We want to add a two-wheeled security patrol robot to the range: a low outdoor machine with a camera on top that can look all round, and a light bar facing forward. We're a specialist maker and sell through security dealers. They walk and map each route with the customer first: yards, car parks, paths between warehouses. About 100 a year. It should sit in the middle of the market, so cost counts, but a robot that has to be fetched home costs us more than a good part does.

It patrols for 8 hours on a charge, with the light on for about three minutes in each hour. The dealers' chargers are for 36 V packs. On the level it keeps up at least 4.5 km/h. It has to climb and hold on 12 degree ramps and get over 25 mm steps. It's out in all weather and gets hosed down, so IP65. Keep it under 800 mm wide for gates, and under 900 mm long and 650 mm high for the dealers' vans. Two people lift it in, so under 40 kg. Anyone beside it must be able to stop it, from either side, without relying on software, and it must stand within half a metre from full speed on level ground. It mustn't roll away when the power goes, but one person has to be able to push a dead one home. Dealers should be able to change the battery or a wheel with hand tools, and get tyres locally.

We have the usual shop for this trade: sheet metal, welding, turning, milling, grinding, coating and some printing. Regular suppliers do castings, mouldings, extrusions, rubber, gears, circuit boards and catalogue parts.

# The design

**What the ramps, steps and stops ask**

I plan on 38 kg.

- Ramp: 38 × 9.81 × sin 12° = 78 N, or 21 N m at a 275 mm wheel radius, for both wheels together.
- Step: the wheels carry about 270 N. A 25 mm step gives a lever of √(275² − 250²) = 115 mm, so 31 N m for both.
- Shock: three times the robot's weight on one wheel, about 1,100 N.
- Deck: a hand leaning on it with 300 N.

**Layout**

| Choice | Taken | Alternative | Why it loses |
|---|---|---|---|
| Third support | Castor under the tail | Balancing on two wheels | A stop that cuts the drives would drop it |
| Wheel | 550 mm bicycle tyre | 300 mm wheel | On a 25 mm step it needs a push of 0.66 of its load, against 0.46 |
| Drive | Geared cartridge in the body | Gearless hub motor | Its brake must give 12.5 N m instead of 0.25, and its leads must pass through the axle |
| Shell | Folded and welded sheet | Moulded shell | Large moulds for 100 sets a year |

The two drives lie on one axis. Each reaches 219 mm inward, so a 550 mm body leaves 112 mm between them. The nose's foremost fold is 254 mm from the axle, inside the tyres' 275 mm, so the tyres meet a wall first.

**Keeping the tail down**

The battery lies over the castor and the electronics just ahead of it. I estimate the centre of mass 113 mm behind the axle and 254 mm high. The castor then carries 38 × 113 / 410 = 10.5 kg. It lifts at about 42 N m of braking, an estimate still to be tested. This limits the brakes from above. The controller brakes with 30 N m at most, and halves the speed on slopes over 10 degrees and before every ramp on the mapped route.

The nose lies inside the tyres' circle, so alone it couldn't stop a roll forward. Two skids do: flat 4 mm plates on the side plates, each held by two M6 screws in closed-end nuts. They reach 34 mm outside that circle. Their tips stand 55 mm above the ground, which clears a 25 mm step, and pass the foot of a 12° ramp with 15 mm to spare. They touch once the robot has pitched 18°. Its centre of mass is then 253 mm behind their tips and 289 mm high, so going on over them takes a grip of 253 / 289 = 0.87, more than bare metal finds on paving.

**Wheel drive**

| Per wheel | Needed | Available |
|---|---|---|
| 12° ramp | 10.7 N m | reducer rated 16 N m |
| 25 mm step | 15.5 N m | 34 N m peak |
| Motor on the ramp, at 70 % efficiency | 0.31 N m | 0.5 N m |
| Holding on the ramp | 10.7 N m | brake 0.25 × 50 = 12.5 N m |

A 50 to 1 strain wave set takes the motor's 2,600 rpm to 52 rpm, which is 5.4 km/h. Two 6005 bearings 60 mm apart carry the wheel, so the reducer sees torque only. The tyre's middle is 50.5 mm outboard of the outer bearing, which takes 1,100 × 110.5 / 60 = 2.03 kN in the shock case.

The wave generator must run within 0.02 mm of the circular spline's axis. The motor housing's spigot and bearing seat are therefore cut in one chucking, with 0.01 mm of play on the spigot. Six M6 screws on a 96 mm circle hold the cartridge. The shock's 49 N m puts 4 × 49 / (6 × 0.096) = 340 N on the worst screw.

**Wheels from flat sheet**

The bead seat is 406 mm, a common 20-inch size that dealers can buy locally. Two 428 mm discs form the rim's flanges, with a rolled band between them. Twelve studs with 33 mm spacers set the width and centre the band. The outer disc comes off for a tyre change.

**Shell and sealing**

The hood is one sheet from chin to rear wall, so the top has bends but no seam. Side plates, floor frame and cross members are 4 mm. Their tabs locate them for welding on a mandrel through both drive seats.

Floor pan and hatch close on 3 mm foam. Spacers stop the squeeze at 2 mm, and the screws enter closed-end nuts. Each drive has an O-ring in the side plate and a lip seal on a hardened sleeve. A membrane vent equalises the pressure.

**Materials and processes at 100 a year**

| Pieces | Material | Process and what it asks |
|---|---|---|
| Hood, tail walls | 5052-H32, 2 mm | Laser; hood folded, 4 mm inside radius; welded, powder coated |
| Side plates, floor frame, cross members | 5052-H32, 4 mm | Laser, tabs and slots; drive seats milled; welded, coated |
| Floor pan, hatch | 5052-H32, 3 mm | Laser, flat |
| Battery cradle and strap, tray | 5052-H32, 2 mm | Laser, folded |
| Castor doubler, encoder plates, skids | 5052-H32, 4 mm | Laser |
| Wheel discs, rim bands | 5052-H32, 3 mm | Laser; disc edges rounded; bands rolled and butt welded |
| Lamp brackets, clamp rings | Stainless 304, 2 mm | Laser; brackets folded once |
| Bearing sleeves, motor housings, end shields, hubs, caps | 6061-T6 | Turned, then milled; fits that must agree share a chucking |
| Axles | 42CrMo4 | Turned from heat-treated bar, seats ground |
| Rotor shafts, bearing spacers | C45 | Turned; shaft seats ground |
| Seal sleeves | Stainless 420 | Turned, hardened, ground |
| Drive covers | PA12 | Printed from powder, open end up |
| Gaskets, battery pads | Foam | Laser cut |
| Two circuit boards | FR4 | Etched and soldered |

Bought: tyres, motors, reducers, brakes, encoders, bearings, seals, castor, camera, light bar, battery, servo driver, contactor, computer, router, antenna, switches and fasteners.

**Power, stopping and pushing**

Electronics take 45 W, driving 51 W, and the 63 W lamp averages 3 W: 99 W in all. A 36 V, 35 Ah pack holds 1,260 Wh. With 85 % of it usable, that is 10.8 hours; 25 Ah would give 7.7. The twenty more cells go into the pack's height, 116 mm instead of 92, so the hatch is taller and the tail no wider.

A stop button stands on each tail wall. The two are in series, in two channels, and either cuts the drives and closes the spring-applied brakes without software. Loss of supply closes them too. One knob pulls both brakes open through a Bowden cable, so the robot can be pushed.

**Cables**

No cable crosses a wheel joint. The left motor's lead and the camera's network lead are clipped to the cross members. Leads between shell and floor have slack, so the pan can be set on the ground before anything is unplugged.

**Assembly and service**

1. Weld and coat the shell.
2. Fit antenna, camera, lamp, switches, castor and battery cradle, working through the floor opening.
3. Push the finished drive cartridges in from outside.
4. Load the floor pan, plug the harness in, hang the pan on its four keyholes and close it.
5. Slide the battery in from the rear and close the hatch.
6. Screw on the skids, then fit each wheel with key, nut and cap.

The battery comes out after ten hatch screws, two of its own and three plugs. A wheel comes off after six cap screws and one nut.

**Check against the brief**

| Target | Verdict |
|---|---|
| Under 800 × 900 × 650 mm | Met: 704 wide, 780 long, 563 high; to be checked again with the scanner asked for below |
| Under 40 kg | 38 kg by estimate as it stands. That leaves 40 − 38 = 2 kg for the scanner and drop sensors asked for below: to be weighed before this counts as met |
| 4.5 km/h on the level | Met: 5.4 km/h, or 5 with the cap asked for under the stop |
| 8 h, 36 V | Met by calculation: 10.8 h with a new pack, and 36 × 35 × 0.85 × 0.8 / 99 = 8.7 h when it has aged to 80 %. Over 8 h the aged pack's 857 Wh leave 857 / 8 − 99 = 8 W for ramps, added weight and the scanner asked for below; patrolling at 4.5 km/h instead of 5.4 frees 8 W more. The scanner's draw must be checked against this, and the run tested |
| 12° ramp | Torque met: 21 N m of 32 rated, and the brakes hold 25; grip on a wet ramp to be tested |
| 25 mm step | Wheels have the torque, but from a standstill against the edge they need a grip of 115 / 250 = 0.46, so in the wet the controller must back them off for a run-up too; the castor, with a 50 mm radius, is the harder case and is to be tested. From a standstill, with the tyres already up on the step, tilt and push raise its load to 117 N, and the push must reach √(50² − 25²) / 25 × 117 = 203 N, from tyres carrying 256 N: a grip of 0.79, more than wet paving is sure to give. Stopped there, the controller backs it off the step at a crawl and lets it cross again: once the tyres are up, the castor has 0.35 m left to run, and even a wet grip of 0.4 then gives 0.4 × 256 × 0.35 = 36 J, against 117 × 0.025 = 2.9 J to lift the tail. The castor's knock on the edge is part of the test |
| Stop in 0.5 m on the level | Not secured at 5.4 km/h: the spinning wheels and rotors count as about 7 kg more, so 120 N of braking takes 1.5² × 45 / (2 × 120) = 0.42 m, with the brakes' delay about 0.49 m, or 0.51 m at 40 kg. The controller must cap the speed at 5 km/h, which gives about 0.45 m at 40 kg; to be tested |
| Stop from either side, no software | Met by the circuit |
| Held without power, pushable | Met: spring brakes with a release knob. They hold 25 N m against the ramp's 21; released, the reducers' friction of 33 − 25 = 8 N m asks a push of 8 / 0.275 = 29 N on the level, plus the tyres' rolling |
| Camera all round | Met with any lens that sees more than 10° across: it pans 350° |
| IP65, all weather | To be tested. The heat of electronics and drives in a closed shell in the sun, and frost, must still be worked out against the limits of battery and electronics |
| Battery and wheels with hand tools, local tyres | Met |
| Mid-market cost | Not costed: shop hours and the prices of bought parts, scanner included, must be added up before release |

Weak spots; the first two stay open, and the last bars release:

- The brakes with the reducers' friction give about 33 N m, and the castor lifts at about 42, or 41 on a 12° descent. Brakes well over their rating or cold grease can still lift the tail briefly, until the skids touch. Stronger brakes must not be fitted. How the skids catch the robot at full speed is to be tested.
- Down 10° at 5.4 km/h it needs about 1 m to stop. The brief limits the stop on level ground only, so the buyer must say what a slope may take; that sets the slope at which the controller halves the speed.
- With the lamp always lit it runs about 6.7 hours, or 5.4 with an aged pack.
- It has no bumper, range or cliff sensor, so it belongs on surveyed routes only. People walk those too, so it needs a safety-rated outdoor scanner and drop sensors, wired into the stop circuit; the price will feel it. They must all see beyond the stop down 10°, which grows to about 1.1 m at 40 kg (120 N of braking less 68 N of slope), plus the way run before they respond. Before ramps, where the robot slows, they must look less far, or they take the slope for a wall or a drop. Which scanner to take, where it sees past the tyres and where the drop sensors sit have still to be worked out. The model that follows has neither scanner nor drop sensors, and can't be released without them.

design.py (build123d, millimetres) builds the pieces and their assembly, and ends with product, the parts list, where each made piece names the folder of its shop programs. Its other words: bodies: what moves as one, the first standing still; joins: how the copies of a body hold; joints: a tree, each at 0 in the pose drawn; couples: gears, screws, belts and cables; rolls: how it runs on the floor; cables: drawn only; order: each copy with the way it comes from, and how far; show: about six seconds of the product at work; along: threaded on before the wire is fixed; yearly: how many are made in a year; spec: the ratings, loads, sizes and flows of such a product; drives: what moves each axis; unit: two parts of one bought reducer or screw. Part 1 of 4:

FILE: design.py
"""Two-wheeled security patrol robot: a welded aluminium shell between two 20-inch wheels, with a dome camera and a light bar."""

from math import atan2, cos, degrees, dist, radians, sin, sqrt, tan

from build123d import *


# ---------------------------------------------------------------- shell; profile points are (y, z), the nose is at -y
AXLE_Z = 275
BODY_W = 550
DECK_Z = 421
CHIN, NOSE, BROW, SHOULDER, TAIL = (-190, 131), (-252, 310), (-180, DECK_Z), (210, DECK_Z), (505, 311)
HEEL = (443, CHIN[1])  # the rear wall tucks under like the nose
PROFILE = [CHIN, NOSE, BROW, SHOULDER, TAIL, HEEL]
TAIL_W = 302
SHEET, PLATE = 2, 4  # skin and load-bearing plates
HOOD_BEND, BEND = 4, 2  # inside radii
TAPER = 23.2  # angle at which the tail walls close in
HEEL_W = BODY_W - 2 * (HEEL[0] - SHOULDER[0]) * tan(radians(TAPER))
FRAME_Z = 132  # underside of the floor frame
RIB_H, RIB_TAB, RIB_Y = 30, 15, (-100, 170)  # cross members under the deck, with a tab in each side plate
CLIP_X, CLIP_DOWN, CLIP_PILOT = 40, 11, 3.2
TAB_W, TAB_PLAY, SIDE_TABS, WALL_TABS = 30, 0.2, (-110, 130), (60, 190)  # the frame's tabs locate side plates and tail walls for welding
ANTENNA_Y, ANTENNA_HOLE = 150, 16.2  # on the deck close behind the dome, facing the sky
ANTENNA_SEAL, ANTENNA_RECESS = (50, 20), 2
SKID = [(-225, 55), (-190, 55), (-99, 166), (-99, 196), (-202, 196)]  # outline (y, z); its tip lies outside the tyres' circle and stops a roll forward
SKID_R, SKID_SCREWS = 10, [(-184, 180), (-115, 180)]

# ---------------------------------------------------------------- floor
PAN_T, PAN_Z = 3, 130  # thickness and top face
PAN_INSET, PAN_REAR, SEAL_W = 14, 300, 26
GASKET_T = 3  # free
GASKET_STOP = (5.3, 10, FRAME_Z - PAN_Z)  # spacers that set the squeeze: bore, outside, length
PAN_SCREWS_ACROSS, PAN_SCREWS_ALONG = 5, 3
KEYHOLE_D, KEYHOLE_L = 10.5, 10  # the pan hangs on four slackened screws until it is slid aft
CASTOR_Y, CASTOR_BOLTS, DOUBLER = 372, (60, 80), (110, 120)
# The battery lies over the castor and the tray just ahead of it, which puts the centre of mass 113 behind the axle
BATTERY, BATTERY_Y = (200, 150, 116), 365
BATTERY_EAR, BATTERY_SCREW_X, BATTERY_SCREW_Z = (21, 30), 114, 44  # ears on the pack's rear face: wide, high
BATTERY_PLAY, PAD, PAD_T, PAD_FITTED, PAD_PITCH = 1, (30, 80), 12, 8, 140
CRADLE, CRADLE_H, CRADLE_STUDS, LIP_W = (254, 130), 20, (232, 60), 22
TRAY, TRAY_Y, TRAY_LIP = (410, 156), 176, 12
BUFFER_D, BUFFER_H, BUFFER_PLATE, BUFFER_PITCH = 15, 15, 1.5, (195, 120)
STUD_FLANGE, STUD_FLANGE_H = 1.5, 1  # ISO 13918 PT: the flange is so much wider than the thread, and so high
STUD_SEAT, HEAVY_WASHER = PAN_Z + STUD_FLANGE_H, (4.3, 12, 1.6)
BUFFER_Z = STUD_SEAT + HEAVY_WASHER[2]
TRAY_Z = BUFFER_Z + BUFFER_H + SHEET
STANDOFF_L, STANDOFF_THREAD, BOARD_T, BOARD_HOLE, BOARD_R = 10, 4, 1.6, 3.2, 3
POWER_BOARD, POWER_HOLES, POWER_X = (150, 100), (140, 90), 28
CONTROL_BOARD, CONTROL_HOLES = (80, 60), (70, 50)
ROW_Y = 50  # driver, control board and contactor stand in a row behind the axle
COMPUTER, COMPUTER_HOLES, COMPUTER_X = (116, 100, 48), (128, 70), -124
ROUTER, ROUTER_HOLES, ROUTER_X = (62, 90, 28), (74, 60), 150
DRIVER, DRIVER_HOLES, DRIVER_X = (126, 76, 30), (140, 56), -132
CONTACTOR_D, CONTACTOR_H, CONTACTOR_HOLES, CONTACTOR_X = 40, 50, (56, 0), 100
EAR_T, POLE_PITCH = 3, 20  # mounting ears and terminal spacing of the bought boxes
# Sockets on the two boards, by the middle of their pins
POWER_SOCKETS = {"supply": (56, 42), "left stop": (42, 41), "contactor": (29, 43), "left brake": (16, 43), "control": (-8, 43), "right brake": (-30, 43),
                 "right stop": (-44, 41), "computer": (-58, 43), "lamp": (40, -41), "camera": (-20, -43), "router": (56, -43), "driver": (-40, -43)}
CONTROL_SOCKETS, SOCKET_H = {"power": (10, -23), "driver": (-18, 23), "computer": (-20, -23)}, 5

# ---------------------------------------------------------------- tail walls: (distance along the wall, height, hole)
# Each side has a stop button at the top. The left has the key and the charge socket below it, the right the brake release and the vent.
STOP_AT, SWITCH_AT, CHARGE_AT = (140, 312, 22.3), (185, 240, 22.3), (225, 190, 16.2)
SWITCH_NOTCH = (3.2, 12.95)  # IEC 60947-5-1 keyway of a 22 mm panel hole

# ---------------------------------------------------------------- battery hatch in the rear wall
HATCH_AT, HATCH_OPENING, HATCH_R, HATCH_LAND, HATCH_SCREWS_ACROSS = 100, (248, 131), 8, 22, 4  # its middle lies so far below the tail edge

# ---------------------------------------------------------------- standard holes
CLEAR = {3: 3.4, 4: 4.5, 5: 5.5, 6: 6.6, 8: 9}  # ISO 273 medium
CLINCH = {4: (5.4, 7.9, 2), 5: (6.4, 8.7, 2), 6: (8.7, 11, 4)}  # self-clinching nuts: shank, body, height
BLIND = {5: (6.3, 11.2, 7.1), 6: (7.8, 14.3, 7.8)}  # the same with a closed end: barrel, height, thread length
CLINCH_SHANK, STANDOFF_D = 0.9, 4.2
OVER_STUD = {d: d + STUD_FLANGE + 0.5 for d in (4, 5)}  # clears a weld stud's flange
SEALED_M8 = 8.4  # ISO 273 fine, to carry the lip of a bonded seal
PITCH = {3: 0.5, 4: 0.7, 5: 0.8, 6: 1, 8: 1.25, 16: 2}
LEAD = 0.5  # lead-in chamfer
SLIP = 0.03  # play of a spigot, off the shaft
CENTRING = 0.01  # the same on the spigots that hold the wave generator within 0.02 of the circular spline's axis

# ---------------------------------------------------------------- drive cartridge; z runs inboard from the side plate's outer face
FLANGE_D, FLANGE_T, FLANGE_PCD, FLANGE_N = 112, 8, 96, 6
NOSE_D, NOSE_L = 56, 13
SPIGOT_D, SPIGOT_L, CARTRIDGE_D, WAIST_D, WAIST_END, WAIST_R, SLEEVE_L = 78, 8, 76, 58, 88, 3, 119
SPIGOT_PLAY = 0.2  # the side plate is welded in after its seat is bored
ORING_BORE, ORING_CORD, ORING_GROOVE = 75, 1.5, (75.6, 1, 3)  # groove: diameter, from, to
WHEEL_BEARING, BEARING_SPAN = (25, 47, 12, 32, 39), 60  # 6005: bore, outside, width, inner ring's and outer ring's shoulder
ROTOR_BEARING = (10, 22, 6, 13.8, 17.7)  # 6900
JOURNAL_D, OUTER_JOURNAL_D, ROTOR_SEAT_D = WHEEL_BEARING[0] + 0.01, WHEEL_BEARING[0] + 0.005, ROTOR_BEARING[0] + 0.005  # ground to k5
BEARINGS_END = BEARING_SPAN + WHEEL_BEARING[2]
SHOULDER_D, SHOULDER_L, THROAT_D, CUP_ROOM_D, CUP_ROOM_Z = 42, 2.5, 36, 47.5, 78
SEAL_D, SEAL_OD, SEAL_L, SEAL_Z, SEAL_LEAD = 32, 45, 7, -5.5, (29.2, 3.5)  # shaft seal DIN 3760 32 x 45 x 7, and the lead-in that it asks for
BORE_CLIP_GROOVE = (49.5, BEARINGS_END, BEARINGS_END + 1.85)  # DIN 472, 47 x 1.75
SPACER_BORE = 25.2
# Strain wave cup set, size 17
SPLINE_OD, SPLINE_W, SPLINE_PCD, SPLINE_N, SPLINE_PD, SPLINE_Z = 60, 6.5, 54, 12, 43.18, 104
CUP_L, CUP_BOSS_D, CUP_BOSS_T, CUP_BORE, CUP_PCD, CUP_N = 21.4, 27.2, 3.6, 11, 19, 6
WAVE_HUB_D, WAVE_L, WAVE_SET_Z = 18.8, 11.1, 8.8
CUP_Z, CLAMP_T, FRICTION_SHIM_T = SPLINE_Z - CUP_L, 2, 0.1
HEAD_Z = CUP_Z - FRICTION_SHIM_T  # with the shim, six M3 hold 140 N m by friction
TIE_PCD, TIE_N, TIE_TAP, M3_TAP = 68, 4, 13, 8
# Axle; its nut is tightened to 100 N m, and clamps hub, seal sleeve, both inner rings and their spacer against the head
HEAD_D, PILOT_L, HUB_Z, JOURNAL_Z = 31, 3, -16, 1
SEAT_D, SEAT_L, THREAD_D, THREAD_L, RELIEF = 20, 26, 16, 28, (13, 4)
KEY, KEY_DEPTH, HUB_KEYWAY = (6, 22), 3.5, 2.8  # DIN 6885 A 6 x 6 x 22
KEY_Z = HUB_Z - SEAT_L / 2
# Frameless motor 60 x 10 in its housing
STATOR_OD, STATOR_ID, STACK_L, WINDING_L, STACK_Z, BOND = 60, 43, 10, 4.5, 133, 0.05
ROTOR_OD, ROTOR_BORE, ROTOR_L = 41.8, 33, 14
ROTOR_Z = STACK_Z - (ROTOR_L - STACK_L) / 2
HOUSING_L, HOUSING_SPIGOT, LIP_D, LIP_T, WINDING_ROOM_D, HOUSING_FLOOR = 41, 3.5, 19, 2.5, 58, 7
LEAD_HOLE_D, LEAD_R, LEAD_Z = 7, 34.5, 156  # the motor's cable lies in a slot, so that it passes the side plate's bore with the cartridge
FRONT_BEARING_Z = SLEEVE_L - HOUSING_SPIGOT + LIP_T
SHIELD_Z, SHIELD_T, SHIELD_SPIGOT, SHIELD_LIP_D = SLEEVE_L + HOUSING_L, 8, 3, 18
REAR_BEARING_Z, END_SHIM, END_FLOAT = 158, (16, 21.9, 1), 0.1  # the shim is chosen to leave this float
SHAFT_Z, SHAFT_D, SHAFT_SHOULDER_D, COLLAR_D, COLLAR_T, SHAFT_END = SPLINE_Z + WAVE_L, 8, 13, 36, 2, 210
SHAFT_TIP, FLAT = 10.8, (0.5, 4)  # length in the wave generator; depth and width of the set screw's flat
# Spring-applied brake 0.25 N m with its hand release, encoder and their cover
BRAKE_Z, BRAKE_D, BRAKE_L, BRAKE_PCD, BRAKE_FLANGE, BRAKE_DISC, BRAKE_PLATE, BRAKE_HUB = SHIELD_Z + SHIELD_T, 46, 27, 40, 2, 4, 2.5, (10.5, 8)
BRAKE_BORE, BRAKE_SLEEVE, BRAKE_LINING = 6, 5, 34
BRAKE_LEAD_Z, BRAKE_GAP = BRAKE_Z + 12, 0.2
BRAKE_KEY, BRAKE_KEY_DEPTH, BRAKE_KEY_Z = (2, 6), 1.2, BRAKE_Z + BRAKE_FLANGE + BRAKE_HUB[1] / 2  # DIN 6885 A 2 x 2 x 6
STIRRUP_Z, STIRRUP_D, STIRRUP_W, STIRRUP_PIN, STIRRUP_BOSS, LEVER_L, LEVER_EYE = 19, 53, 6, 3, 33, 65, (10, 4)
ENCODER_Z, ENCODER_D, ENCODER_L, ENCODER_EARS, ENCODER_EAR_T, ENCODER_LEAD_X = BRAKE_Z + BRAKE_L + PLATE, 32, 14, 44, 2.5, 11
ENCODER_PLATE_D, ENCODER_PLATE_BORE, ENCODER_HUB_D, ENCODER_SET_Z = 56, 16, 12, 7
COVER_D, COVER_L, COVER_WALL, COVER_FLANGE, COVER_SLOT, COVER_WINDOW = 62, 51, 2, 3, (9, 26), (15, 21)

# ---------------------------------------------------------------- wheel; z runs outboard from the hub's inner face
BEAD_D, RIM_W, DISC_D, DISC_T = 406, 33, 428, 3  # ISO 5775 bead seat
FLANGE_R, BEAD_W, TAPE_T = 2, 3, 1  # the discs' edges are rounded where the tyre leans on them
CASING_R, CASING_T, KNOB_H, KNOB_ROWS, TYRE_SEGMENTS = 31, 2, 3, 90, 18
CASING_AT, SIPE_W, SIPE_DEPTH = AXLE_Z - KNOB_H - CASING_R, 0.8, 2.5
HUB_FLANGE_D, HUB_FLANGE_T = 100, 9
HUB_D, HUB_SPIGOT_D, HUB_BORE_L, NUT_ROOM_D, DISC_PLAY = 66, 43, 29, 38, 0.3
INNER_PCD, CAP_PCD, HUB_SCREWS, CAP_TAP = 84, 55, 6, 12
RIM_STUD, RIM_STUD_N, RIM_SPACER, BAND_PLAY = (6, 45), 12, (6.4, 12), 0.4  # the spacers on the studs centre the band; spacer: bore, outside
RIM_STUD_PCD = BEAD_D - 2 * DISC_T - RIM_SPACER[1] - BAND_PLAY
VALVE_D, VALVE_SLOT, VALVE_R, VALVE_HOLE = 7, 9, 178, 25
CAP_T, CAP_D, CAP_H, CAP_WALL = 3, 42, 10, 2.5
RIM_Z = HUB_FLANGE_T + DISC_T
OUTER_Z = RIM_Z + RIM_W

# ---------------------------------------------------------------- light bar and its brackets
LAMP_Y, LAMP_Z = -145, 457.5  # pivot
LAMP_H, LAMP_FRONT, LAMP_BACK, LAMP_BODY_L, LAMP_CAP_L, LAMP_BOSS_L = 35, -19, 33, 496, 16, 5
LAMP_WINDOW, CELLS, CELL_PITCH, SPOT_CELLS = 28, 21, 23, 3
LAMP_PANEL, LAMP_PANEL_DEPTH = (12, LAMP_WINDOW), 1  # sunk into each end cap's front, level with the lens
LAMP_OUTLET, LAMP_BREATHER, LAMP_STUB = (75, 15), (-193, 15), 7
BRACKET_X = LAMP_BODY_L / 2 + LAMP_CAP_L + LAMP_BOSS_L + SHEET  # outer face
BRACKET_W, BRACKET_FOOT, BRACKET_EYE, BRACKET_BOLT, BRACKET_R = 32, 26, 10, 15, 4
BRACKET_SLOT = 2  # takes up the light bar's length
GLAND_HOLE = 12.2

# ---------------------------------------------------------------- dome camera; z runs up from the deck
CAMERA_Y, CAMERA_D, CAMERA_SEAM, CAMERA_TOP, CAMERA_TOP_D = 32, 152, 45, 80, 114
CAMERA_FOOT_D, CAMERA_FOOT_H = 118, 18
BUBBLE_R, BALL_R, BALL_Z, BALL_BAND, LENS_D, TILT = 48, 43, 94, 56, 28, 10
CAMERA_PCD, CAMERA_SEAL, CAMERA_RECESS, CAMERA_HOLE = 84, (104, 44), 2, 25

UP = (Align.CENTER, Align.CENTER, Align.MIN)
DOWN = (Align.CENTER, Align.CENTER, Align.MAX)


# ================================================================ geometry helpers
def circle_of(pcd, count, start=0):
    return [(pcd / 2 * cos(radians(start + 360 * k / count)), pcd / 2 * sin(radians(start + 360 * k / count))) for k in range(count)]


def grid(pitch, x=0, y=0):
    """The corners of a hole pattern about (x, y); two holes if one pitch is 0."""
    return sorted({(x + a * pitch[0] / 2, y + b * pitch[1] / 2) for a in (-1, 1) for b in (-1, 1)})


def toward(a, b, length):
    return tuple(p + (q - p) * length / dist(a, b) for p, q in zip(a, b))


def turn_at(a, b, c):
    """Degrees that a path turns at b, positive to the left."""
    return (degrees(atan2(c[1] - b[1], c[0] - b[0]) - atan2(b[1] - a[1], b[0] - a[0])) + 180) % 360 - 180


def offset_path(path, t):
    """An open path moved by t to its right."""
    normals = [((b[1] - a[1]) / dist(a, b), (a[0] - b[0]) / dist(a, b)) for a, b in zip(path, path[1:])]
    pairs = zip([normals[0], *normals], [*normals, normals[-1]])
    return [tuple(p[i] + t * (m[i] + n[i]) / (1 + m[0] * n[0] + m[1] * n[1]) for i in (0, 1)) for p, (m, n) in zip(path, pairs)]


def folded(path, radius=BEND):
    """Section of a bent sheet: one face follows the path, and the metal lies to its right."""
    other = offset_path(path, SHEET)
    with BuildSketch() as section:
        Polygon(*other, *path[::-1], align=None)
        for k in range(1, len(path) - 1):
            outer, inner = (path[k], other[k]) if turn_at(*path[k - 1:k + 2]) < 0 else (other[k], path[k])
            fillet(section.vertices().sort_by_distance((*outer, 0))[0], radius + SHEET)
            fillet(section.vertices().sort_by_distance((*inner, 0))[0], radius)
    return section.sketch


def chamfered(corners):
    """A closed turned outline as (diameter, z), from corners (diameter, z) or (diameter, z, chamfer)."""
    points, out = [(c[0] / 2, c[1]) for c in corners], []
    for k, corner in enumerate(corners):
        near = (points[k - 1], points[(k + 1) % len(points)])
        out += [toward(points[k], p, corner[2]) for p in near] if len(corner) > 2 else [points[k]]
    return [(2 * r, z) for r, z in out]


def half_section(corners):
    return Face(Wire.make_polygon([(d / 2, 0, z) for d, z in chamfered(corners)]))


def ring_section(outside, inside, low, high):
    return half_section([(inside, low), (outside, low), (outside, high), (inside, high)])


def drill_depth(size, thread):
    """A blind hole is drilled four pitches deeper than its thread."""
    return thread + 4 * PITCH[size]


def tapped(size, thread):
    """The room of a blind tapped hole that opens at z = 0, with its drill's point."""
    core, deep = size - PITCH[size], drill_depth(size, thread)
    with BuildPart() as room:
        revolve(half_section([(0, 0), (size, 0), (size, -thread), (core, -thread), (core, -deep), (0, -deep - 0.18 * core)]), axis=Axis.Z)
    return room.part


# ================================================================ shell
INSIDE = offset_path(PROFILE, SHEET)
FRAME_FRONT, FRAME_REAR = (a[0] + (b[0] - a[0]) * (FRAME_Z - a[1]) / (b[1] - a[1]) for a, b in (INSIDE[:2], INSIDE[-2:]))
SLOPE_L, REAR_L = dist(SHOULDER, TAIL), dist(TAIL, HEEL)
TAIL_SETBACK = (HOOD_BEND + SHEET) * tan(radians(-turn_at(SHOULDER, TAIL, HEEL) / 2))
CAMERA_SCREWS = [(x, CAMERA_Y + y) for x, y in circle_of(CAMERA_PCD, 3, 90)]
BRACKET_BOLTS = [(side * (BRACKET_X - BRACKET_BOLT), LAMP_Y) for side in (1, -1)]
GLAND_AT = (LAMP_OUTLET[0], LAMP_Y + LAMP_OUTLET[1])
DECK_HOLES = [(0, CAMERA_Y, CAMERA_HOLE), (0, ANTENNA_Y, ANTENNA_HOLE), (*GLAND_AT, GLAND_HOLE), *[(*p, CLEAR[4]) for p in CAMERA_SCREWS],
              *[(*p, CLINCH[6][0]) for p in BRACKET_BOLTS]]
CASTOR_HOLES, SIDE_NUTS = grid(CASTOR_BOLTS, 0, CASTOR_Y), circle_of(FLANGE_PCD, FLANGE_N, 90)
HATCH_PITCH = [side + HATCH_LAND for side in HATCH_OPENING]
HATCH_SCREWS = grid((HATCH_PITCH[0], 0)) + [(HATCH_PITCH[0] * (k / (HATCH_SCREWS_ACROSS - 1) - 0.5), y) for k in range(HATCH_SCREWS_ACROSS) for _, y in grid((0, HATCH_PITCH[1]))]


def facet(a, b):
    """The hood's outer face from profile point a to b: x across, y along it, z outward."""
    return Plane((0, *a), x_dir=(1, 0, 0), z_dir=(0, a[1] - b[1], b[0] - a[0]))


def hatch_outline(margin):
    """The hatch's opening, grown by a margin all round."""
    with BuildSketch() as outline:
        RectangleRounded(*[side + 2 * margin for side in HATCH_OPENING], HATCH_R + margin / 4)
    return outline.sketch


def make_hood():
    with BuildPart() as hood:
        extrude(Plane.YZ * folded(PROFILE, HOOD_BEND), amount=BODY_W / 2, both=True)
        with BuildSketch(facet(SHOULDER, TAIL).offset(1)):  # the tail narrows
            Polygon((BODY_W / 2, 0), (BODY_W, 0), (BODY_W, SLOPE_L + 1), (TAIL_W / 2, SLOPE_L + 1), (TAIL_W / 2, SLOPE_L - TAIL_SETBACK), align=None)
            mirror(about=Plane.YZ)
        extrude(amount=-1 - HOOD_BEND - SHEET, mode=Mode.SUBTRACT)
        with BuildSketch(facet(TAIL, HEEL).offset(1)):
            Polygon((TAIL_W / 2, 0), (BODY_W, 0), (BODY_W, REAR_L + 1), (HEEL_W / 2, REAR_L + 1), (HEEL_W / 2, REAR_L), (TAIL_W / 2, TAIL_SETBACK), align=None)
            mirror(about=Plane.YZ)
            with Locations((0, HATCH_AT)):
                add(hatch_outline(0))
                with Locations(*HATCH_SCREWS):
                    Circle(CLINCH[5][0] / 2)
        extrude(amount=-2 - SHEET, mode=Mode.SUBTRACT)
        with BuildSketch(Plane.XY.offset(DECK_Z)):
            for x, y, d in DECK_HOLES:
                with Locations((x, y)):
                    Circle(d / 2)
        extrude(amount=-SHEET, mode=Mode.SUBTRACT)
    return hood.part


def make_side_plate():
    """The origin is on the axle; x runs aft and y up."""
    slope = (INSIDE[4][1] - INSIDE[3][1]) / (INSIDE[4][0] - INSIDE[3][0])
    corner = (SHOULDER[0], INSIDE[3][1] + slope * (SHOULDER[0] - INSIDE[3][0]))
    outline = [(FRAME_FRONT, FRAME_Z), (SHOULDER[0], FRAME_Z), corner, (SHOULDER[0] - 2, DECK_Z - SHEET), INSIDE[2], INSIDE[1]]
    with BuildPart() as plate:
        with BuildSketch() as flat:
            Polygon(*[(y, z - AXLE_Z) for y, z in outline], align=None)
            fillet([flat.vertices().sort_by_distance((y, z - AXLE_Z, 0))[0] for y, z in INSIDE[1:3]], HOOD_BEND)
            with Locations(*SIDE_NUTS, *[(y, z - AXLE_Z) for y, z in SKID_SCREWS]):
                Circle(CLINCH[6][0] / 2, mode=Mode.SUBTRACT)
            with Locations(*[(y, FRAME_Z - AXLE_Z) for y in SIDE_TABS]):
                Rectangle(TAB_W + TAB_PLAY, 2 * PLATE, mode=Mode.SUBTRACT)
            with Locations(*[(y, DECK_Z - SHEET - AXLE_Z) for y in RIB_Y]):
                Rectangle(PLATE + TAB_PLAY, 2 * RIB_TAB, mode=Mode.SUBTRACT)
        extrude(amount=PLATE)
        revolve(half_section([(0, 0), (SPIGOT_D + 2 * LEAD, 0), (SPIGOT_D, LEAD), (SPIGOT_D, PLATE - LEAD), (SPIGOT_D + 2 * LEAD, PLATE), (0, PLATE)]), axis=Axis.Z, mode=Mode.SUBTRACT)
    return plate.part


def make_skid():
    """The origin is on the axle, as in the side plate."""
    with BuildPart() as skid:
        with BuildSketch() as flat:
            Polygon(*[(y, z - AXLE_Z) for y, z in SKID], align=None)
            fillet(flat.vertices(), SKID_R)
            with Locations(*[(y, z - AXLE_Z) for y, z in SKID_SCREWS]):
                Circle(CLEAR[6] / 2, mode=Mode.SUBTRACT)
        extrude(amount=PLATE)
    return skid.part


def make_tail_wall():
    """x runs along the wall from the side plate, y up from the ground."""
    along = lambda y: (y - SHOULDER[0]) / cos(radians(TAPER))
    start = SHEET * tan(radians(TAPER))
    top = INSIDE[3][1] + (INSIDE[4][1] - INSIDE[3][1]) * (start - along(INSIDE[3][0])) / (along(INSIDE[4][0]) - along(INSIDE[3][0]))
    with BuildPart() as wall:
        with BuildSketch() as flat:
            Polygon((start, FRAME_Z), (along(FRAME_REAR), FRAME_Z), (along(INSIDE[4][0]), INSIDE[4][1]), (start, top), align=None)
            fillet(flat.vertices().sort_by(Axis.X)[-1], HOOD_BEND + 1)
            for *at, d in (STOP_AT, SWITCH_AT, CHARGE_AT):
                with Locations(tuple(at)):
                    Circle(d / 2, mode=Mode.SUBTRACT)
            with Locations(SWITCH_AT[:2]):
                Rectangle(*SWITCH_NOTCH, align=(Align.CENTER, Align.MIN), mode=Mode.SUBTRACT)
            with Locations(*[(x, FRAME_Z) for x in WALL_TABS]):
                Rectangle(TAB_W + TAB_PLAY, 2 * PLATE, mode=Mode.SUBTRACT)
        extrude(amount=SHEET)
    return wall.part


def floor_plan(inset):
    """The floor opening's outline, set in from the walls; its rear edge keeps step with the pan's."""
    half, front, rear = BODY_W / 2 - inset, round(FRAME_FRONT) + inset, PAN_REAR + PAN_INSET - inset
    knee = SHOULDER[0] - inset * tan(radians(TAPER / 2))
    left = [(half, front), (half, knee), (half - (rear - knee) * tan(radians(TAPER)), rear)]
    return left + [(-x, y) for x, y in left[::-1]]


def pan_screws():
    (half, front), (_, knee), (back, rear) = floor_plan(PAN_INSET + SEAL_W / 2)[:3]
    across = [2 * k / (PAN_SCREWS_ACROSS - 1) - 1 for k in range(PAN_SCREWS_ACROSS)]
    sides = [(side * half, front + (knee - front) * (k + 1) / PAN_SCREWS_ALONG) for side in (1, -1) for k in range(PAN_SCREWS_ALONG)]
    return [(half * f, front) for f in across] + sides + [(back * f, rear) for f in across]


def floor_sketch(inset, radius):
    with BuildSketch() as plan:
        Polygon(*floor_plan(inset), align=None)
        fillet(plan.vertices(), radius)
    return plan.sketch


def make_floor_frame():
    half, wall = BODY_W / 2 - PLATE, BODY_W / 2 - SHEET / cos(radians(TAPER))
    left = [(half, FRAME_FRONT), (half, SHOULDER[0] + (wall - half) / tan(radians(TAPER))), (wall - (FRAME_REAR - SHOULDER[0]) * tan(radians(TAPER)), FRAME_REAR)]
    with BuildPart() as frame:
        with BuildSketch():
            with Locations(*[(BODY_W / 2, y) for y in SIDE_TABS], *[Location((BODY_W / 2, SHOULDER[0]), TAPER) * Pos(0, along) for along in WALL_TABS]):
                Rectangle(2 * PLATE, TAB_W, align=(Align.MAX, Align.CENTER))
            mirror(about=Plane.YZ)
            Polygon(*left, *[(-x, y) for x, y in left[::-1]], align=None)
            add(floor_sketch(PAN_INSET + SEAL_W, 10), mode=Mode.SUBTRACT)
            with Locations(*pan_screws()):
                Circle(CLINCH[5][0] / 2, mode=Mode.SUBTRACT)
            with Locations(*CASTOR_HOLES):
                Circle(SEALED_M8 / 2, mode=Mode.SUBTRACT)
        extrude(amount=PLATE)
    return frame.part


RIB_PILOTS = grid((2 * CLIP_X, 0), 0, -CLIP_DOWN)


def make_cross_member():
    """The origin is under the deck; x runs across and y up."""
    with BuildPart() as rib:
        with BuildSketch():
            Rectangle(BODY_W - 2 * PLATE, RIB_H, align=(Align.CENTER, Align.MAX))
            Rectangle(BODY_W, RIB_TAB, align=(Align.CENTER, Align.MAX))
            with Locations(*RIB_PILOTS):  # for the cable clips
                Circle(CLIP_PILOT / 2, mode=Mode.SUBTRACT)
        extrude(amount=PLATE)
    return rib.part


def make_hatch():
    with BuildPart() as hatch:
        with BuildSketch():
            add(hatch_outline(HATCH_LAND))
            with Locations(*HATCH_SCREWS):
                Circle(CLEAR[5] / 2, mode=Mode.SUBTRACT)
        extrude(amount=PAN_T)
    return hatch.part


def make_hatch_gasket():
    with BuildPart() as gasket:
        with BuildSketch():
            add(hatch_outline(HATCH_LAND - 1))
            add(hatch_outline(1), mode=Mode.SUBTRACT)
            with Locations(*HATCH_SCREWS):
                Circle(GASKET_STOP[1] / 2, mode=Mode.SUBTRACT)
        extrude(amount=GASKET_T)
    return gasket.part


def make_castor_doubler():
    with BuildPart() as doubler:
        with BuildSketch():
            RectangleRounded(*DOUBLER, 10)
            with Locations(*grid(CASTOR_BOLTS)):
                Circle(CLEAR[8] / 2, mode=Mode.SUBTRACT)
        extrude(amount=PLATE)
    return doubler.part


# ================================================================ floor pan and what stands on it
BUFFERS = [(k * BUFFER_PITCH[0], TRAY_Y + side * BUFFER_PITCH[1] / 2) for k in (-1, 0, 1) for side in (-1, 1)]
BOX_STUDS = grid(DRIVER_HOLES, DRIVER_X, ROW_Y) + grid(CONTACTOR_HOLES, CONTACTOR_X, ROW_Y)
TRAY_NUTS = grid(COMPUTER_HOLES, COMPUTER_X, TRAY_Y) + grid(ROUTER_HOLES, ROUTER_X, TRAY_Y)
BATTERY_STUDS = grid(CRADLE_STUDS, 0, BATTERY_Y)
CONTROL_POSTS, POWER_POSTS = grid(CONTROL_HOLES, 0, ROW_Y), grid(POWER_HOLES, POWER_X, TRAY_Y)
HANGERS = [PAN_SCREWS_ACROSS + side * PAN_SCREWS_ALONG + k for side in (0, 1) for k in (0, PAN_SCREWS_ALONG - 1)]  # first and last screw of each side


def make_floor_pan():
    """It has no open hole inside its gasket: what stands on it is held by weld studs and blind standoffs."""
    with BuildPart() as pan:
        with BuildSketch():
            add(floor_sketch(PAN_INSET, 12))
            with Locations(*pan_screws()):
                Circle(CLEAR[5] / 2, mode=Mode.SUBTRACT)
            with Locations(*[pan_screws()[k] for k in HANGERS]):
                Rectangle(CLEAR[5], KEYHOLE_L, align=(Align.CENTER, Align.MAX), mode=Mode.SUBTRACT)
                with Locations((0, -KEYHOLE_L)):
                    Circle(KEYHOLE_D / 2, mode=Mode.SUBTRACT)
            with Locations(*CONTROL_POSTS):
                Circle(STANDOFF_D / 2, mode=Mode.SUBTRACT)
        extrude(amount=PAN_T)
    return pan.part


def make_floor_gasket():
    with BuildPart() as gasket:
        with BuildSketch():
            add(floor_sketch(PAN_INSET + 1, 11))
            add(floor_sketch(PAN_INSET + SEAL_W - 1, 11), mode=Mode.SUBTRACT)
            with Locations(*pan_screws()):
                Circle(GASKET_STOP[1] / 2, mode=Mode.SUBTRACT)
        extrude(amount=GASKET_T)
    return gasket.part


def top_hat(half, high):
    """The upper face of a sheet that stands on two feet."""
    return [(-CRADLE[0] / 2, SHEET), (-half, SHEET), (-half, high), (half, high), (half, SHEET), (CRADLE[0] / 2, SHEET)]


STRAP_INSIDE, LIP_Y = BATTERY[0] / 2 + BATTERY_PLAY, BATTERY[1] / 2 - EAR_T
CRADLE_PATH, STRAP_PATH = top_hat(BATTERY[0] / 2, CRADLE_H), top_hat(STRAP_INSIDE + SHEET, CRADLE_H + BATTERY[2] + PAD_FITTED)
LIP_PATH, LIP_Z = [(STRAP_INSIDE, CRADLE[1] / 2), (STRAP_INSIDE, LIP_Y), (STRAP_INSIDE + LIP_W, LIP_Y)], CRADLE_H - SHEET + BATTERY_SCREW_Z
TRAY_PATH = [(-TRAY[1] / 2, -TRAY_LIP), (-TRAY[1] / 2, 0), (TRAY[1] / 2, 0), (TRAY[1] / 2, -TRAY_LIP)]
TRAY_HOLES = [(BUFFERS, CLEAR[4]), (TRAY_NUTS, CLINCH[4][0]), (POWER_POSTS, STANDOFF_D)]


def make_battery_cradle():
    """It bridges the heads of the castor's bolts, level with the sill of the hatch."""
    with BuildPart() as cradle:
        extrude(Plane.XZ * folded(CRADLE_PATH), amount=CRADLE[1] / 2, both=True)
        with Locations(*grid(CRADLE_STUDS)):
            Hole(OVER_STUD[5] / 2)
    return cradle.part


def make_battery_strap():
    """A tunnel on the cradle's feet, with two lips at the rear that take the battery's ears."""
    with BuildPart() as strap:
        extrude(Plane.XY.offset(LIP_Z) * folded(LIP_PATH), amount=BATTERY_EAR[1] / 2, both=True)
        with BuildSketch(Plane.XZ.offset(-LIP_Y)):
            with Locations((BATTERY_SCREW_X, LIP_Z)):
                Circle(CLINCH[5][0] / 2)
        extrude(amount=SHEET, mode=Mode.SUBTRACT)
        mirror(about=Plane.YZ)
        extrude(Plane.XZ * folded(STRAP_PATH), amount=CRADLE[1] / 2, both=True)
        with Locations(*grid(CRADLE_STUDS)):
            Hole(OVER_STUD[5] / 2)
    return strap.part


def make_battery_pad():
    with BuildPart() as pad:
        with BuildSketch():
            RectangleRounded(*PAD, 5)
        extrude(amount=PAD_T)
    return pad.part


def make_tray():
    with BuildPart() as tray:
        extrude(Plane.YZ * folded(TRAY_PATH), amount=TRAY[0] / 2, both=True)
        with BuildSketch():
            for places, d in TRAY_HOLES:
                with Locations(*[(x, y - TRAY_Y) for x, y in places]):
                    Circle(d / 2)
        extrude(amount=-SHEET, mode=Mode.SUBTRACT)
    return tray.part


def bare_board(size, holes):
    with BuildPart() as board:
        with BuildSketch():
            RectangleRounded(*size, BOARD_R)
            with Locations(*grid(holes)):
                Circle(BOARD_HOLE / 2, mode=Mode.SUBTRACT)
        extrude(amount=BOARD_T)
    return board.part


def make_power_board():
    return bare_board(POWER_BOARD, POWER_HOLES)


def make_control_board():
    return bare_board(CONTROL_BOARD, CONTROL_HOLES)


# ================================================================ lamp bracket and camera gasket
BRACKET_H = LAMP_Z - DECK_Z
BRACKET_PATH = [(0, BRACKET_H + BRACKET_EYE), (0, 0), (-BRACKET_FOOT, 0)]


def bracket_cheek():
    """The upright's outline: across, and up from the deck."""
    with BuildSketch() as cheek:
        with Locations((0, BRACKET_H)):
            Circle(BRACKET_EYE)
        with Locations((0, BRACKET_H / 2)):
            Rectangle(2 * BRACKET_EYE, BRACKET_H)
        Polygon((-BRACKET_W / 2, 0), (BRACKET_W / 2, 0), (BRACKET_W / 2, BRACKET_H / 3), (BRACKET_EYE, BRACKET_H), (-BRACKET_EYE, BRACKET_H), (-BRACKET_W / 2, BRACKET_H / 3), align=None)
        with Locations((0, BRACKET_H)):
            Circle(CLEAR[6] / 2, mode=Mode.SUBTRACT)
    return cheek.sketch


def make_lamp_bracket():
    with BuildPart() as bracket:
        extrude(Plane.XZ * folded(BRACKET_PATH), amount=BRACKET_W / 2, both=True)
        extrude(Plane.YZ * bracket_cheek(), amount=BRACKET_FOOT, both=True, mode=Mode.INTERSECT)
        fillet(bracket.edges().filter_by(Axis.Z).group_by(Axis.X)[0], BRACKET_R)
        with BuildSketch():
            with Locations((-BRACKET_BOLT, 0)):
                SlotCenterToCenter(BRACKET_SLOT, CLEAR[6])
        extrude(amount=SHEET, mode=Mode.SUBTRACT)
    return bracket.part


def make_camera_gasket():
    with BuildPart() as gasket:
        with BuildSketch():
            Circle(CAMERA_SEAL[0] / 2)
            Circle(CAMERA_SEAL[1] / 2, mode=Mode.SUBTRACT)
            with Locations(*circle_of(CAMERA_PCD, 3, 90)):  # for the spacers that the screws draw the deck against
                Circle(GASKET_STOP[1] / 2, mode=Mode.SUBTRACT)
        extrude(amount=GASKET_T)
    return gasket.part


# ================================================================ drive cartridge, made pieces
TIES, BRAKE_SCREWS = circle_of(TIE_PCD, TIE_N, 45), circle_of(BRAKE_PCD, 3)
COVER_SCREWS, ENCODER_SCREWS = circle_of(TIE_PCD, 2, 90), circle_of(ENCODER_EARS, 2, 90)

SLEEVE = [(SEAL_OD, -NOSE_L, 0.8), (NOSE_D, -NOSE_L, 1), (NOSE_D, -FLANGE_T), (FLANGE_D, -FLANGE_T, 1), (FLANGE_D, 0, LEAD), (SPIGOT_D - SPIGOT_PLAY, 0),
          (SPIGOT_D - SPIGOT_PLAY, SPIGOT_L - 2), (CARTRIDGE_D, SPIGOT_L), (CARTRIDGE_D, SLEEVE_L, LEAD), (SPLINE_OD, SLEEVE_L, LEAD), (SPLINE_OD, SPLINE_Z),
          (CUP_ROOM_D, SPLINE_Z, LEAD), (CUP_ROOM_D, CUP_ROOM_Z + 1), (WHEEL_BEARING[1], CUP_ROOM_Z), (WHEEL_BEARING[1], 0), (SHOULDER_D, 0),
          (SHOULDER_D, -SHOULDER_L), (THROAT_D, -SHOULDER_L), (THROAT_D, SEAL_Z), (SEAL_OD, SEAL_Z)]


def make_bearing_sleeve():
    with BuildPart() as sleeve:
        revolve(half_section(SLEEVE), axis=Axis.Z)
        revolve(ring_section(SPIGOT_D, WAIST_D, SPIGOT_L, WAIST_END), axis=Axis.Z, mode=Mode.SUBTRACT)
        fillet(sleeve.edges().filter_by(GeomType.CIRCLE).filter_by(lambda e: abs(e.radius - WAIST_D / 2) < 0.01), WAIST_R)
        revolve(ring_section(FLANGE_D, *ORING_GROOVE), axis=Axis.Z, mode=Mode.SUBTRACT)
        revolve(ring_section(BORE_CLIP_GROOVE[0], 0, *BORE_CLIP_GROOVE[1:]), axis=Axis.Z, mode=Mode.SUBTRACT)
        with Locations(*circle_of(FLANGE_PCD, FLANGE_N)):
            Cylinder(CLEAR[6] / 2, FLANGE_T, align=DOWN, mode=Mode.SUBTRACT)
        with Locations(*[(x, y, SPLINE_Z) for x, y in circle_of(SPLINE_PCD, SPLINE_N)]):
            add(tapped(3, M3_TAP), mode=Mode.SUBTRACT)
        with Locations(*[(x, y, SLEEVE_L) for x, y in TIES]):
            add(tapped(4, TIE_TAP), mode=Mode.SUBTRACT)
    return sleeve.part


SPACER_L = BEARING_SPAN - WHEEL_BEARING[2]
SPACER = [(SPACER_BORE, 0, 0.3), (WHEEL_BEARING[3], 0, LEAD), (WHEEL_BEARING[3], SPACER_L, LEAD), (SPACER_BORE, SPACER_L, 0.3)]


def make_bearing_spacer():
    with BuildPart() as spacer:
        revolve(half_section(SPACER), axis=Axis.Z)
    return spacer.part


SEAL_SLEEVE_L = -HUB_Z
SEAL_SLEEVE = [(SEAT_D, 0, 0.3), (SEAL_D, 0, LEAD), (SEAL_D, SEAL_SLEEVE_L - SEAL_LEAD[1]), (SEAL_LEAD[0], SEAL_SLEEVE_L), (SEAT_D, SEAL_SLEEVE_L, 0.3)]


def make_seal_sleeve():
    """The seal's track and the hub's shoulder; it goes on after the bearings."""
    with BuildPart() as sleeve:
        revolve(half_section(SEAL_SLEEVE), axis=Axis.Z)
    return sleeve.part


THREAD_Z = HUB_Z - SEAT_L
AXLE = [(0, THREAD_Z - THREAD_L), (THREAD_D, THREAD_Z - THREAD_L, 1.5), (THREAD_D, THREAD_Z), (SEAT_D - SLIP, THREAD_Z, LEAD), (SEAT_D - SLIP, JOURNAL_Z),
        (OUTER_JOURNAL_D, JOURNAL_Z, LEAD), (OUTER_JOURNAL_D, BEARING_SPAN / 2), (JOURNAL_D, BEARING_SPAN / 2), (JOURNAL_D, BEARINGS_END), (HEAD_D, BEARINGS_END),
        (HEAD_D, HEAD_Z, LEAD), (CUP_BORE - 0.02, HEAD_Z), (CUP_BORE - 0.02, CUP_Z + PILOT_L, LEAD), (0, CUP_Z + PILOT_L)]
THREAD_RELIEF, WHEEL_RELIEF = (RELIEF[0], THREAD_Z - RELIEF[1], THREAD_Z), (WHEEL_BEARING[0] - 0.6, BEARINGS_END - 2, BEARINGS_END)
SPAN_RELIEF = (WHEEL_RELIEF[0], WHEEL_BEARING[2] + 2, BEARING_SPAN - 2)  # the inner bearing slides freely from one seat to the other


def make_axle():
    with BuildPart() as axle:
        revolve(half_section(AXLE), axis=Axis.Z)
        for groove in (THREAD_RELIEF, SPAN_RELIEF, WHEEL_RELIEF):
            revolve(ring_section(HEAD_D, *groove), axis=Axis.Z, mode=Mode.SUBTRACT)
        with BuildSketch(Plane.YZ.offset(SEAT_D / 2)):
            with Locations((0, KEY_Z)):
                SlotOverall(KEY[1], KEY[0], rotation=90)
        extrude(amount=-KEY_DEPTH, mode=Mode.SUBTRACT)
        with Locations(*[(x, y, HEAD_Z) for x, y in circle_of(CUP_PCD, CUP_N)]):
            add(tapped(3, M3_TAP), mode=Mode.SUBTRACT)
    return axle.part


def cup_ring(thick):
    """A ring as wide as the flexspline's boss, with its holes."""
    with BuildPart() as ring:
        with BuildSketch():
            Circle(CUP_BOSS_D / 2)
            Circle(CUP_BORE / 2, mode=Mode.SUBTRACT)
            with Locations(*circle_of(CUP_PCD, CUP_N)):
                Circle(CLEAR[3] / 2, mode=Mode.SUBTRACT)
        extrude(amount=thick)
    return ring.part


def make_clamp_ring():
    return cup_ring(CLAMP_T)


HOUSING = [(LIP_D, -HOUSING_SPIGOT), (SPLINE_OD - CENTRING, -HOUSING_SPIGOT, LEAD), (SPLINE_OD - CENTRING, 0), (CARTRIDGE_D, 0, LEAD), (CARTRIDGE_D, HOUSING_L, LEAD),
           (STATOR_OD + BOND, HOUSING_L, LEAD), (STATOR_OD + BOND, STACK_Z - SLEEVE_L), (WINDING_ROOM_D, STACK_Z - SLEEVE_L), (WINDING_ROOM_D, HOUSING_FLOOR),
           (ROTOR_BEARING[1], HOUSING_FLOOR, LEAD), (ROTOR_BEARING[1], LIP_T - HOUSING_SPIGOT), (LIP_D, LIP_T - HOUSING_SPIGOT)]
LEAD_BLOCK_Z = STACK_Z + STACK_L + WINDING_L
LEAD_SLOT_Z = LEAD_BLOCK_Z - SLEEVE_L  # centre of the slot's round end


def make_motor_housing():
    with BuildPart() as housing:
        revolve(half_section(HOUSING), axis=Axis.Z)
        with Locations(*TIES):
            Hole(CLEAR[4] / 2)
        with BuildSketch(Plane.YZ):  # slot for the motor's lead block, underneath and open to the rear
            with Locations((0, HOUSING_L)):
                SlotCenterToCenter(2 * (HOUSING_L - LEAD_SLOT_Z), LEAD_HOLE_D, rotation=90)
        extrude(amount=CARTRIDGE_D, mode=Mode.SUBTRACT)
    return housing.part


POCKET_END = REAR_BEARING_Z + ROTOR_BEARING[2] + END_SHIM[2] + END_FLOAT - SHIELD_Z
SHIELD = [(ROTOR_BEARING[1], -SHIELD_SPIGOT, LEAD), (STATOR_OD + BOND - CENTRING, -SHIELD_SPIGOT, LEAD), (STATOR_OD + BOND - CENTRING, 0), (CARTRIDGE_D, 0, LEAD),
          (CARTRIDGE_D, SHIELD_T, LEAD), (SHIELD_LIP_D, SHIELD_T), (SHIELD_LIP_D, POCKET_END), (ROTOR_BEARING[1], POCKET_END)]


def make_end_shield():
    with BuildPart() as shield:
        revolve(half_section(SHIELD), axis=Axis.Z)
        with Locations(*TIES):
            Hole(CLEAR[4] / 2)
        with Locations(*BRAKE_SCREWS, *COVER_SCREWS):
            Hole(3 / 2)  # M3
        with BuildSketch():  # notch for the motor's cable
            with Locations((CARTRIDGE_D / 2, 0)):
                SlotCenterToCenter(CARTRIDGE_D - 2 * LEAD_R, LEAD_HOLE_D)
        extrude(amount=SHIELD_T, mode=Mode.SUBTRACT)
    return shield.part


TIP_D, TAIL_D = SHAFT_D - CENTRING / 2, BRAKE_BORE - 0.01  # the tip is ground with the bearing seats
ROTOR_SHAFT = [(d, z - SHAFT_Z, *edge) for d, z, *edge in [
    (0, SHAFT_Z - SHAFT_TIP), (TIP_D, SHAFT_Z - SHAFT_TIP, LEAD), (TIP_D, SHAFT_Z), (ROTOR_SEAT_D, SHAFT_Z, 0.3),
    (ROTOR_SEAT_D, FRONT_BEARING_Z + ROTOR_BEARING[2]), (SHAFT_SHOULDER_D, FRONT_BEARING_Z + ROTOR_BEARING[2]), (SHAFT_SHOULDER_D, ROTOR_Z - COLLAR_T),
    (COLLAR_D, ROTOR_Z - COLLAR_T, LEAD), (COLLAR_D, ROTOR_Z), (ROTOR_BORE - SLIP, ROTOR_Z), (ROTOR_BORE - SLIP, ROTOR_Z + ROTOR_L, LEAD),
    (SHAFT_SHOULDER_D, ROTOR_Z + ROTOR_L), (SHAFT_SHOULDER_D, REAR_BEARING_Z), (ROTOR_SEAT_D, REAR_BEARING_Z), (ROTOR_SEAT_D, BRAKE_Z, LEAD),
    (TAIL_D, BRAKE_Z), (TAIL_D, SHAFT_END, LEAD), (0, SHAFT_END)]]
FLAT_Z = WAVE_SET_Z - WAVE_L


def make_rotor_shaft():
    with BuildPart() as shaft:
        revolve(half_section(ROTOR_SHAFT), axis=Axis.Z)
        with BuildSketch(Plane.YZ.offset(BRAKE_BORE / 2)):
            with Locations((0, BRAKE_KEY_Z - SHAFT_Z)):
                SlotOverall(BRAKE_KEY[1], BRAKE_KEY[0], rotation=90)
        extrude(amount=-BRAKE_KEY_DEPTH, mode=Mode.SUBTRACT)
        with Locations((SHAFT_D / 2, 0, FLAT_Z)):
            Box(2 * FLAT[0], SHAFT_D, FLAT[1], mode=Mode.SUBTRACT)
        with Locations(Location((0, 0, -SHAFT_TIP), (180, 0, 0))):
            add(tapped(3, M3_TAP), mode=Mode.SUBTRACT)
    return shaft.part


def make_encoder_plate():
    with BuildPart() as plate:
        with BuildSketch():
            Circle(ENCODER_PLATE_D / 2)
            Circle(ENCODER_PLATE_BORE / 2, mode=Mode.SUBTRACT)
        extrude(amount=PLATE)
        with Locations(*BRAKE_SCREWS):
            Hole(CLEAR[3] / 2)
        with Locations(*ENCODER_SCREWS):
            Hole(3 / 2)  # M3
    return plate.part


def make_drive_cover():
    with BuildPart() as cover:
        Cylinder(COVER_D / 2, COVER_L, align=UP)
        fillet(cover.edges().group_by(Axis.Z)[-1], 2 * COVER_WALL)
        with BuildSketch():  # two ears, between the heads of the tie screws
            with Locations(*COVER_SCREWS):
                Rectangle(14, 16)
            Circle(CARTRIDGE_D / 2, mode=Mode.INTERSECT)
        extrude(amount=COVER_FLANGE)
        revolve(half_section([(0, 0), (COVER_D - 2 * COVER_WALL, 0), (COVER_D - 2 * COVER_WALL, COVER_L - COVER_WALL, COVER_WALL), (0, COVER_L - COVER_WALL)]), axis=Axis.Z, mode=Mode.SUBTRACT)
        with Locations(*TIES):
            Cylinder(4, 5, align=UP, mode=Mode.SUBTRACT)
        with Locations(*COVER_SCREWS):
            Cylinder(CLEAR[3] / 2, COVER_FLANGE, align=UP, mode=Mode.SUBTRACT)
        with BuildSketch(Plane.XY.offset(COVER_L)):  # window that passes the plug of the encoder's lead
            with Locations((ENCODER_LEAD_X, 0)):
                RectangleRounded(*COVER_WINDOW, 3)
        extrude(amount=-2 * COVER_WALL, mode=Mode.SUBTRACT)
        with BuildSketch(Plane.YZ):  # slot for the brake's lead and release lever, on top
            SlotCenterToCenter(2 * COVER_SLOT[1], COVER_SLOT[0], rotation=90)
        extrude(amount=-COVER_D, mode=Mode.SUBTRACT)
    return cover.part


# ================================================================ wheel, made pieces
INNER_SCREWS, CAP_SCREWS, RIM_STUDS = circle_of(INNER_PCD, HUB_SCREWS), circle_of(CAP_PCD, HUB_SCREWS), circle_of(RIM_STUD_PCD, RIM_STUD_N, 180 / RIM_STUD_N)
HUB = [(SEAT_D, 0, 0.3), (HUB_FLANGE_D, 0, 1), (HUB_FLANGE_D, HUB_FLANGE_T, LEAD), (HUB_D, HUB_FLANGE_T), (HUB_D, OUTER_Z, 1), (HUB_SPIGOT_D, OUTER_Z),
       (HUB_SPIGOT_D, OUTER_Z + DISC_T - 0.2, LEAD), (NUT_ROOM_D, OUTER_Z + DISC_T - 0.2, LEAD), (NUT_ROOM_D, HUB_BORE_L), (SEAT_D, HUB_BORE_L, 0.3)]


def make_hub():
    with BuildPart() as hub:
        revolve(half_section(HUB), axis=Axis.Z)
        Box(SEAT_D / 2 + HUB_KEYWAY, KEY[0], HUB_BORE_L, align=(Align.MIN, Align.CENTER, Align.MIN), mode=Mode.SUBTRACT)
        with Locations(*INNER_SCREWS):
            Hole(5 / 2)  # M5
        with Locations(*[(x, y, OUTER_Z) for x, y in CAP_SCREWS]):
            add(tapped(5, CAP_TAP), mode=Mode.SUBTRACT)
    return hub.part


HUB_CAP = [(CAP_D - 2 * CAP_WALL, 0, LEAD), (HUB_D, 0), (HUB_D, CAP_T, LEAD), (CAP_D, CAP_T), (CAP_D, CAP_H, 1.5), (0, CAP_H), (0, CAP_H - CAP_WALL), (CAP_D - 2 * CAP_WALL, CAP_H - CAP_WALL)]


def make_hub_cap():
    with BuildPart() as cap:
        revolve(half_section(HUB_CAP), axis=Axis.Z)
        with Locations(*CAP_SCREWS):
            Hole(CLEAR[5] / 2)
    return cap.part


def make_inner_disc():
    with BuildPart() as disc:
        with BuildSketch():
            Circle(DISC_D / 2)
            Circle((HUB_D + DISC_PLAY) / 2, mode=Mode.SUBTRACT)
            with Locations(*INNER_SCREWS):
                Circle(CLEAR[5] / 2, mode=Mode.SUBTRACT)
            with Locations(*RIM_STUDS):  # flush clinch studs, hidden by the coat
                Circle(RIM_STUD[0] / 2, mode=Mode.SUBTRACT)
        extrude(amount=DISC_T)
        fillet(disc.edges().group_by(Axis.Z)[-1].sort_by(SortBy.LENGTH)[-1], FLANGE_R)
    return disc.part

def make_outer_disc():
    with BuildPart() as disc:
        with BuildSketch():
            Circle(DISC_D / 2)
            Circle((HUB_SPIGOT_D + DISC_PLAY) / 2, mode=Mode.SUBTRACT)
            with Locations(*CAP_SCREWS):
                Circle(CLEAR[5] / 2, mode=Mode.SUBTRACT)
            with Locations(*RIM_STUDS):
                Circle(CLEAR[6] / 2, mode=Mode.SUBTRACT)
            with Locations((VALVE_R, 0)):
                Circle(VALVE_HOLE / 2, mode=Mode.SUBTRACT)
        extrude(amount=DISC_T)
        fillet(disc.edges().group_by(Axis.Z)[0].sort_by(SortBy.LENGTH)[-1], FLANGE_R)
    return disc.part


def make_rim_band():
    with BuildPart() as band:
        revolve(ring_section(BEAD_D, BEAD_D - 2 * DISC_T, 0, RIM_W), axis=Axis.Z)
        with BuildSketch(Plane.YZ):  # open slot, so that the valve slides in with the tyre; the rim tape covers it
            with Locations((0, RIM_W)):
                SlotCenterToCenter(RIM_W, VALVE_SLOT, rotation=90)
        extrude(amount=BEAD_D, mode=Mode.SUBTRACT)
    return band.part


# ================================================================ bought: tyre
def casing_section(inset, bead, lift=0):
    """The room inside a line that lies inset under the casing's face and stands lift above the rim, bead in from its flanges."""
    r, half = CASING_R - inset, RIM_W / 2 - bead
    neck, seat = CASING_AT - sqrt(r ** 2 - half ** 2), BEAD_D / 2 + lift
    with BuildSketch(Plane.XZ) as section:
        with BuildLine():
            Polyline((neck, half), (seat, half), (seat, -half), (neck, -half))
            ThreePointArc((neck, -half), (CASING_AT + r, 0), (neck, half))
        make_face()
    return section.sketch


def knob(angle, wide, long, turn):
    """A tread block, angle round the casing from its crown; wide across and long round the wheel, in degrees."""
    spot = lambda a, r: (CASING_AT + r * cos(radians(a)), 0, r * sin(radians(a)))
    root, top = CASING_R - 1, (CASING_R + KNOB_H) / cos(radians(5))
    corners = [spot(angle - wide / 2 - 2, root), spot(angle - wide / 2, top), spot(angle + wide / 2, top), spot(angle + wide / 2 + 2, root)]
    return Solid.revolve(Face(Wire.make_polygon(corners)), long, Axis.Z).rotate(Axis.Z, turn - long / 2)


def make_tyre():
    """One segment of the tread, repeated round the wheel."""
    pitch, arc, lead = 360 / KNOB_ROWS, 360 / TYRE_SEGMENTS, 1.15
    row = [knob(side * angle, wide, long, lead + turn) for side in (1, -1) for angle, wide, long, turn in ((12, 14, 2, 0), (38, 12, 1.6, pitch / 2), (65, 14, 2.2, 0))]
    sipe = Rot(0, 0, lead) * Pos(AXLE_Z) * Box(2 * SIPE_DEPTH, SIPE_W, RIM_W)  # splits the two middle blocks
    with BuildPart() as segment:
        revolve(casing_section(0, 0), axis=Axis.Z, revolution_arc=arc)
        revolve(casing_section(CASING_T, BEAD_W), axis=Axis.Z, revolution_arc=arc, mode=Mode.SUBTRACT)
        revolve(ring_section(2 * (CASING_AT + CASING_R + 1), 2 * (CASING_AT + CASING_R - 1), -0.4, 0.4), axis=Axis.Z, revolution_arc=arc)  # mould seam
        add([(block - sipe).rotate(Axis.Z, pitch * k) for k in range(KNOB_ROWS // TYRE_SEGMENTS) for block in row])
    ends = segment.faces().filter_by(GeomType.PLANE).sort_by(lambda face: face.bounding_box().size.Z)[-2:]
    return Solid(Shell([face.rotate(Axis.Z, arc * k) for face in segment.faces() - ends for k in range(TYRE_SEGMENTS)]))


TAPE_D = BEAD_D + 2 * TAPE_T


def make_rim_tape():
    with BuildPart() as tape:
        revolve(ring_section(TAPE_D, BEAD_D, BEAD_W - RIM_W / 2, RIM_W / 2 - BEAD_W), axis=Axis.Z)
        with BuildSketch(Plane.YZ):
            Circle(VALVE_D / 2 + 0.5)
        extrude(amount=TAPE_D, mode=Mode.SUBTRACT)
    return tape.part


def make_inner_tube():
    with BuildPart() as tube:
        revolve(casing_section(CASING_T, BEAD_W, TAPE_T), axis=Axis.Z)
        revolve(casing_section(CASING_T + 1, BEAD_W + 1, TAPE_T + 1), axis=Axis.Z, mode=Mode.SUBTRACT)
        with BuildSketch(Plane.YZ.offset(TAPE_D / 2 - 1)):
            Circle(VALVE_D / 2)
        extrude(amount=3, mode=Mode.SUBTRACT)
    return tube.part


def make_valve():
    with BuildPart() as valve:
        with BuildLine(Plane.XZ) as path:
            FilletPolyline((TAPE_D / 2 + 2, 0), (VALVE_R, 0), (VALVE_R, RIM_W / 2 - 2), radius=7)
        with BuildSketch(Plane.YZ.offset(TAPE_D / 2 + 2)):
            Circle(VALVE_D / 2)
        sweep(path=path.line)
        with BuildSketch(Plane.YZ.offset(TAPE_D / 2)):  # foot inside the tube
            Circle(VALVE_D + 1)
        foot = extrude(amount=3, mode=Mode.PRIVATE)
        add(foot & plain_ring(TAPE_D + 2, TAPE_D + 5, RIM_W).translate((0, 0, -RIM_W / 2)))
    return valve.part


def make_valve_plug():
    with BuildPart() as plug:
        shank = VALVE_HOLE - 0.1
        revolve(half_section([(0, 1.5), (30, 1.5, 0.6), (30, 0), (shank, 0), (shank, -DISC_T), (VALVE_HOLE + 0.9, -DISC_T - 0.6), (shank - 1, -9.5),
                              (shank - 2.5, -9.5), (shank - 2.5, 0), (0, 0)]), axis=Axis.Z)
        with Locations((0, 0, -0.8)):
            with PolarLocations(VALVE_HOLE / 2, 6):
                Box(12, 2.3, 9, align=DOWN, mode=Mode.SUBTRACT)
    return plug.part
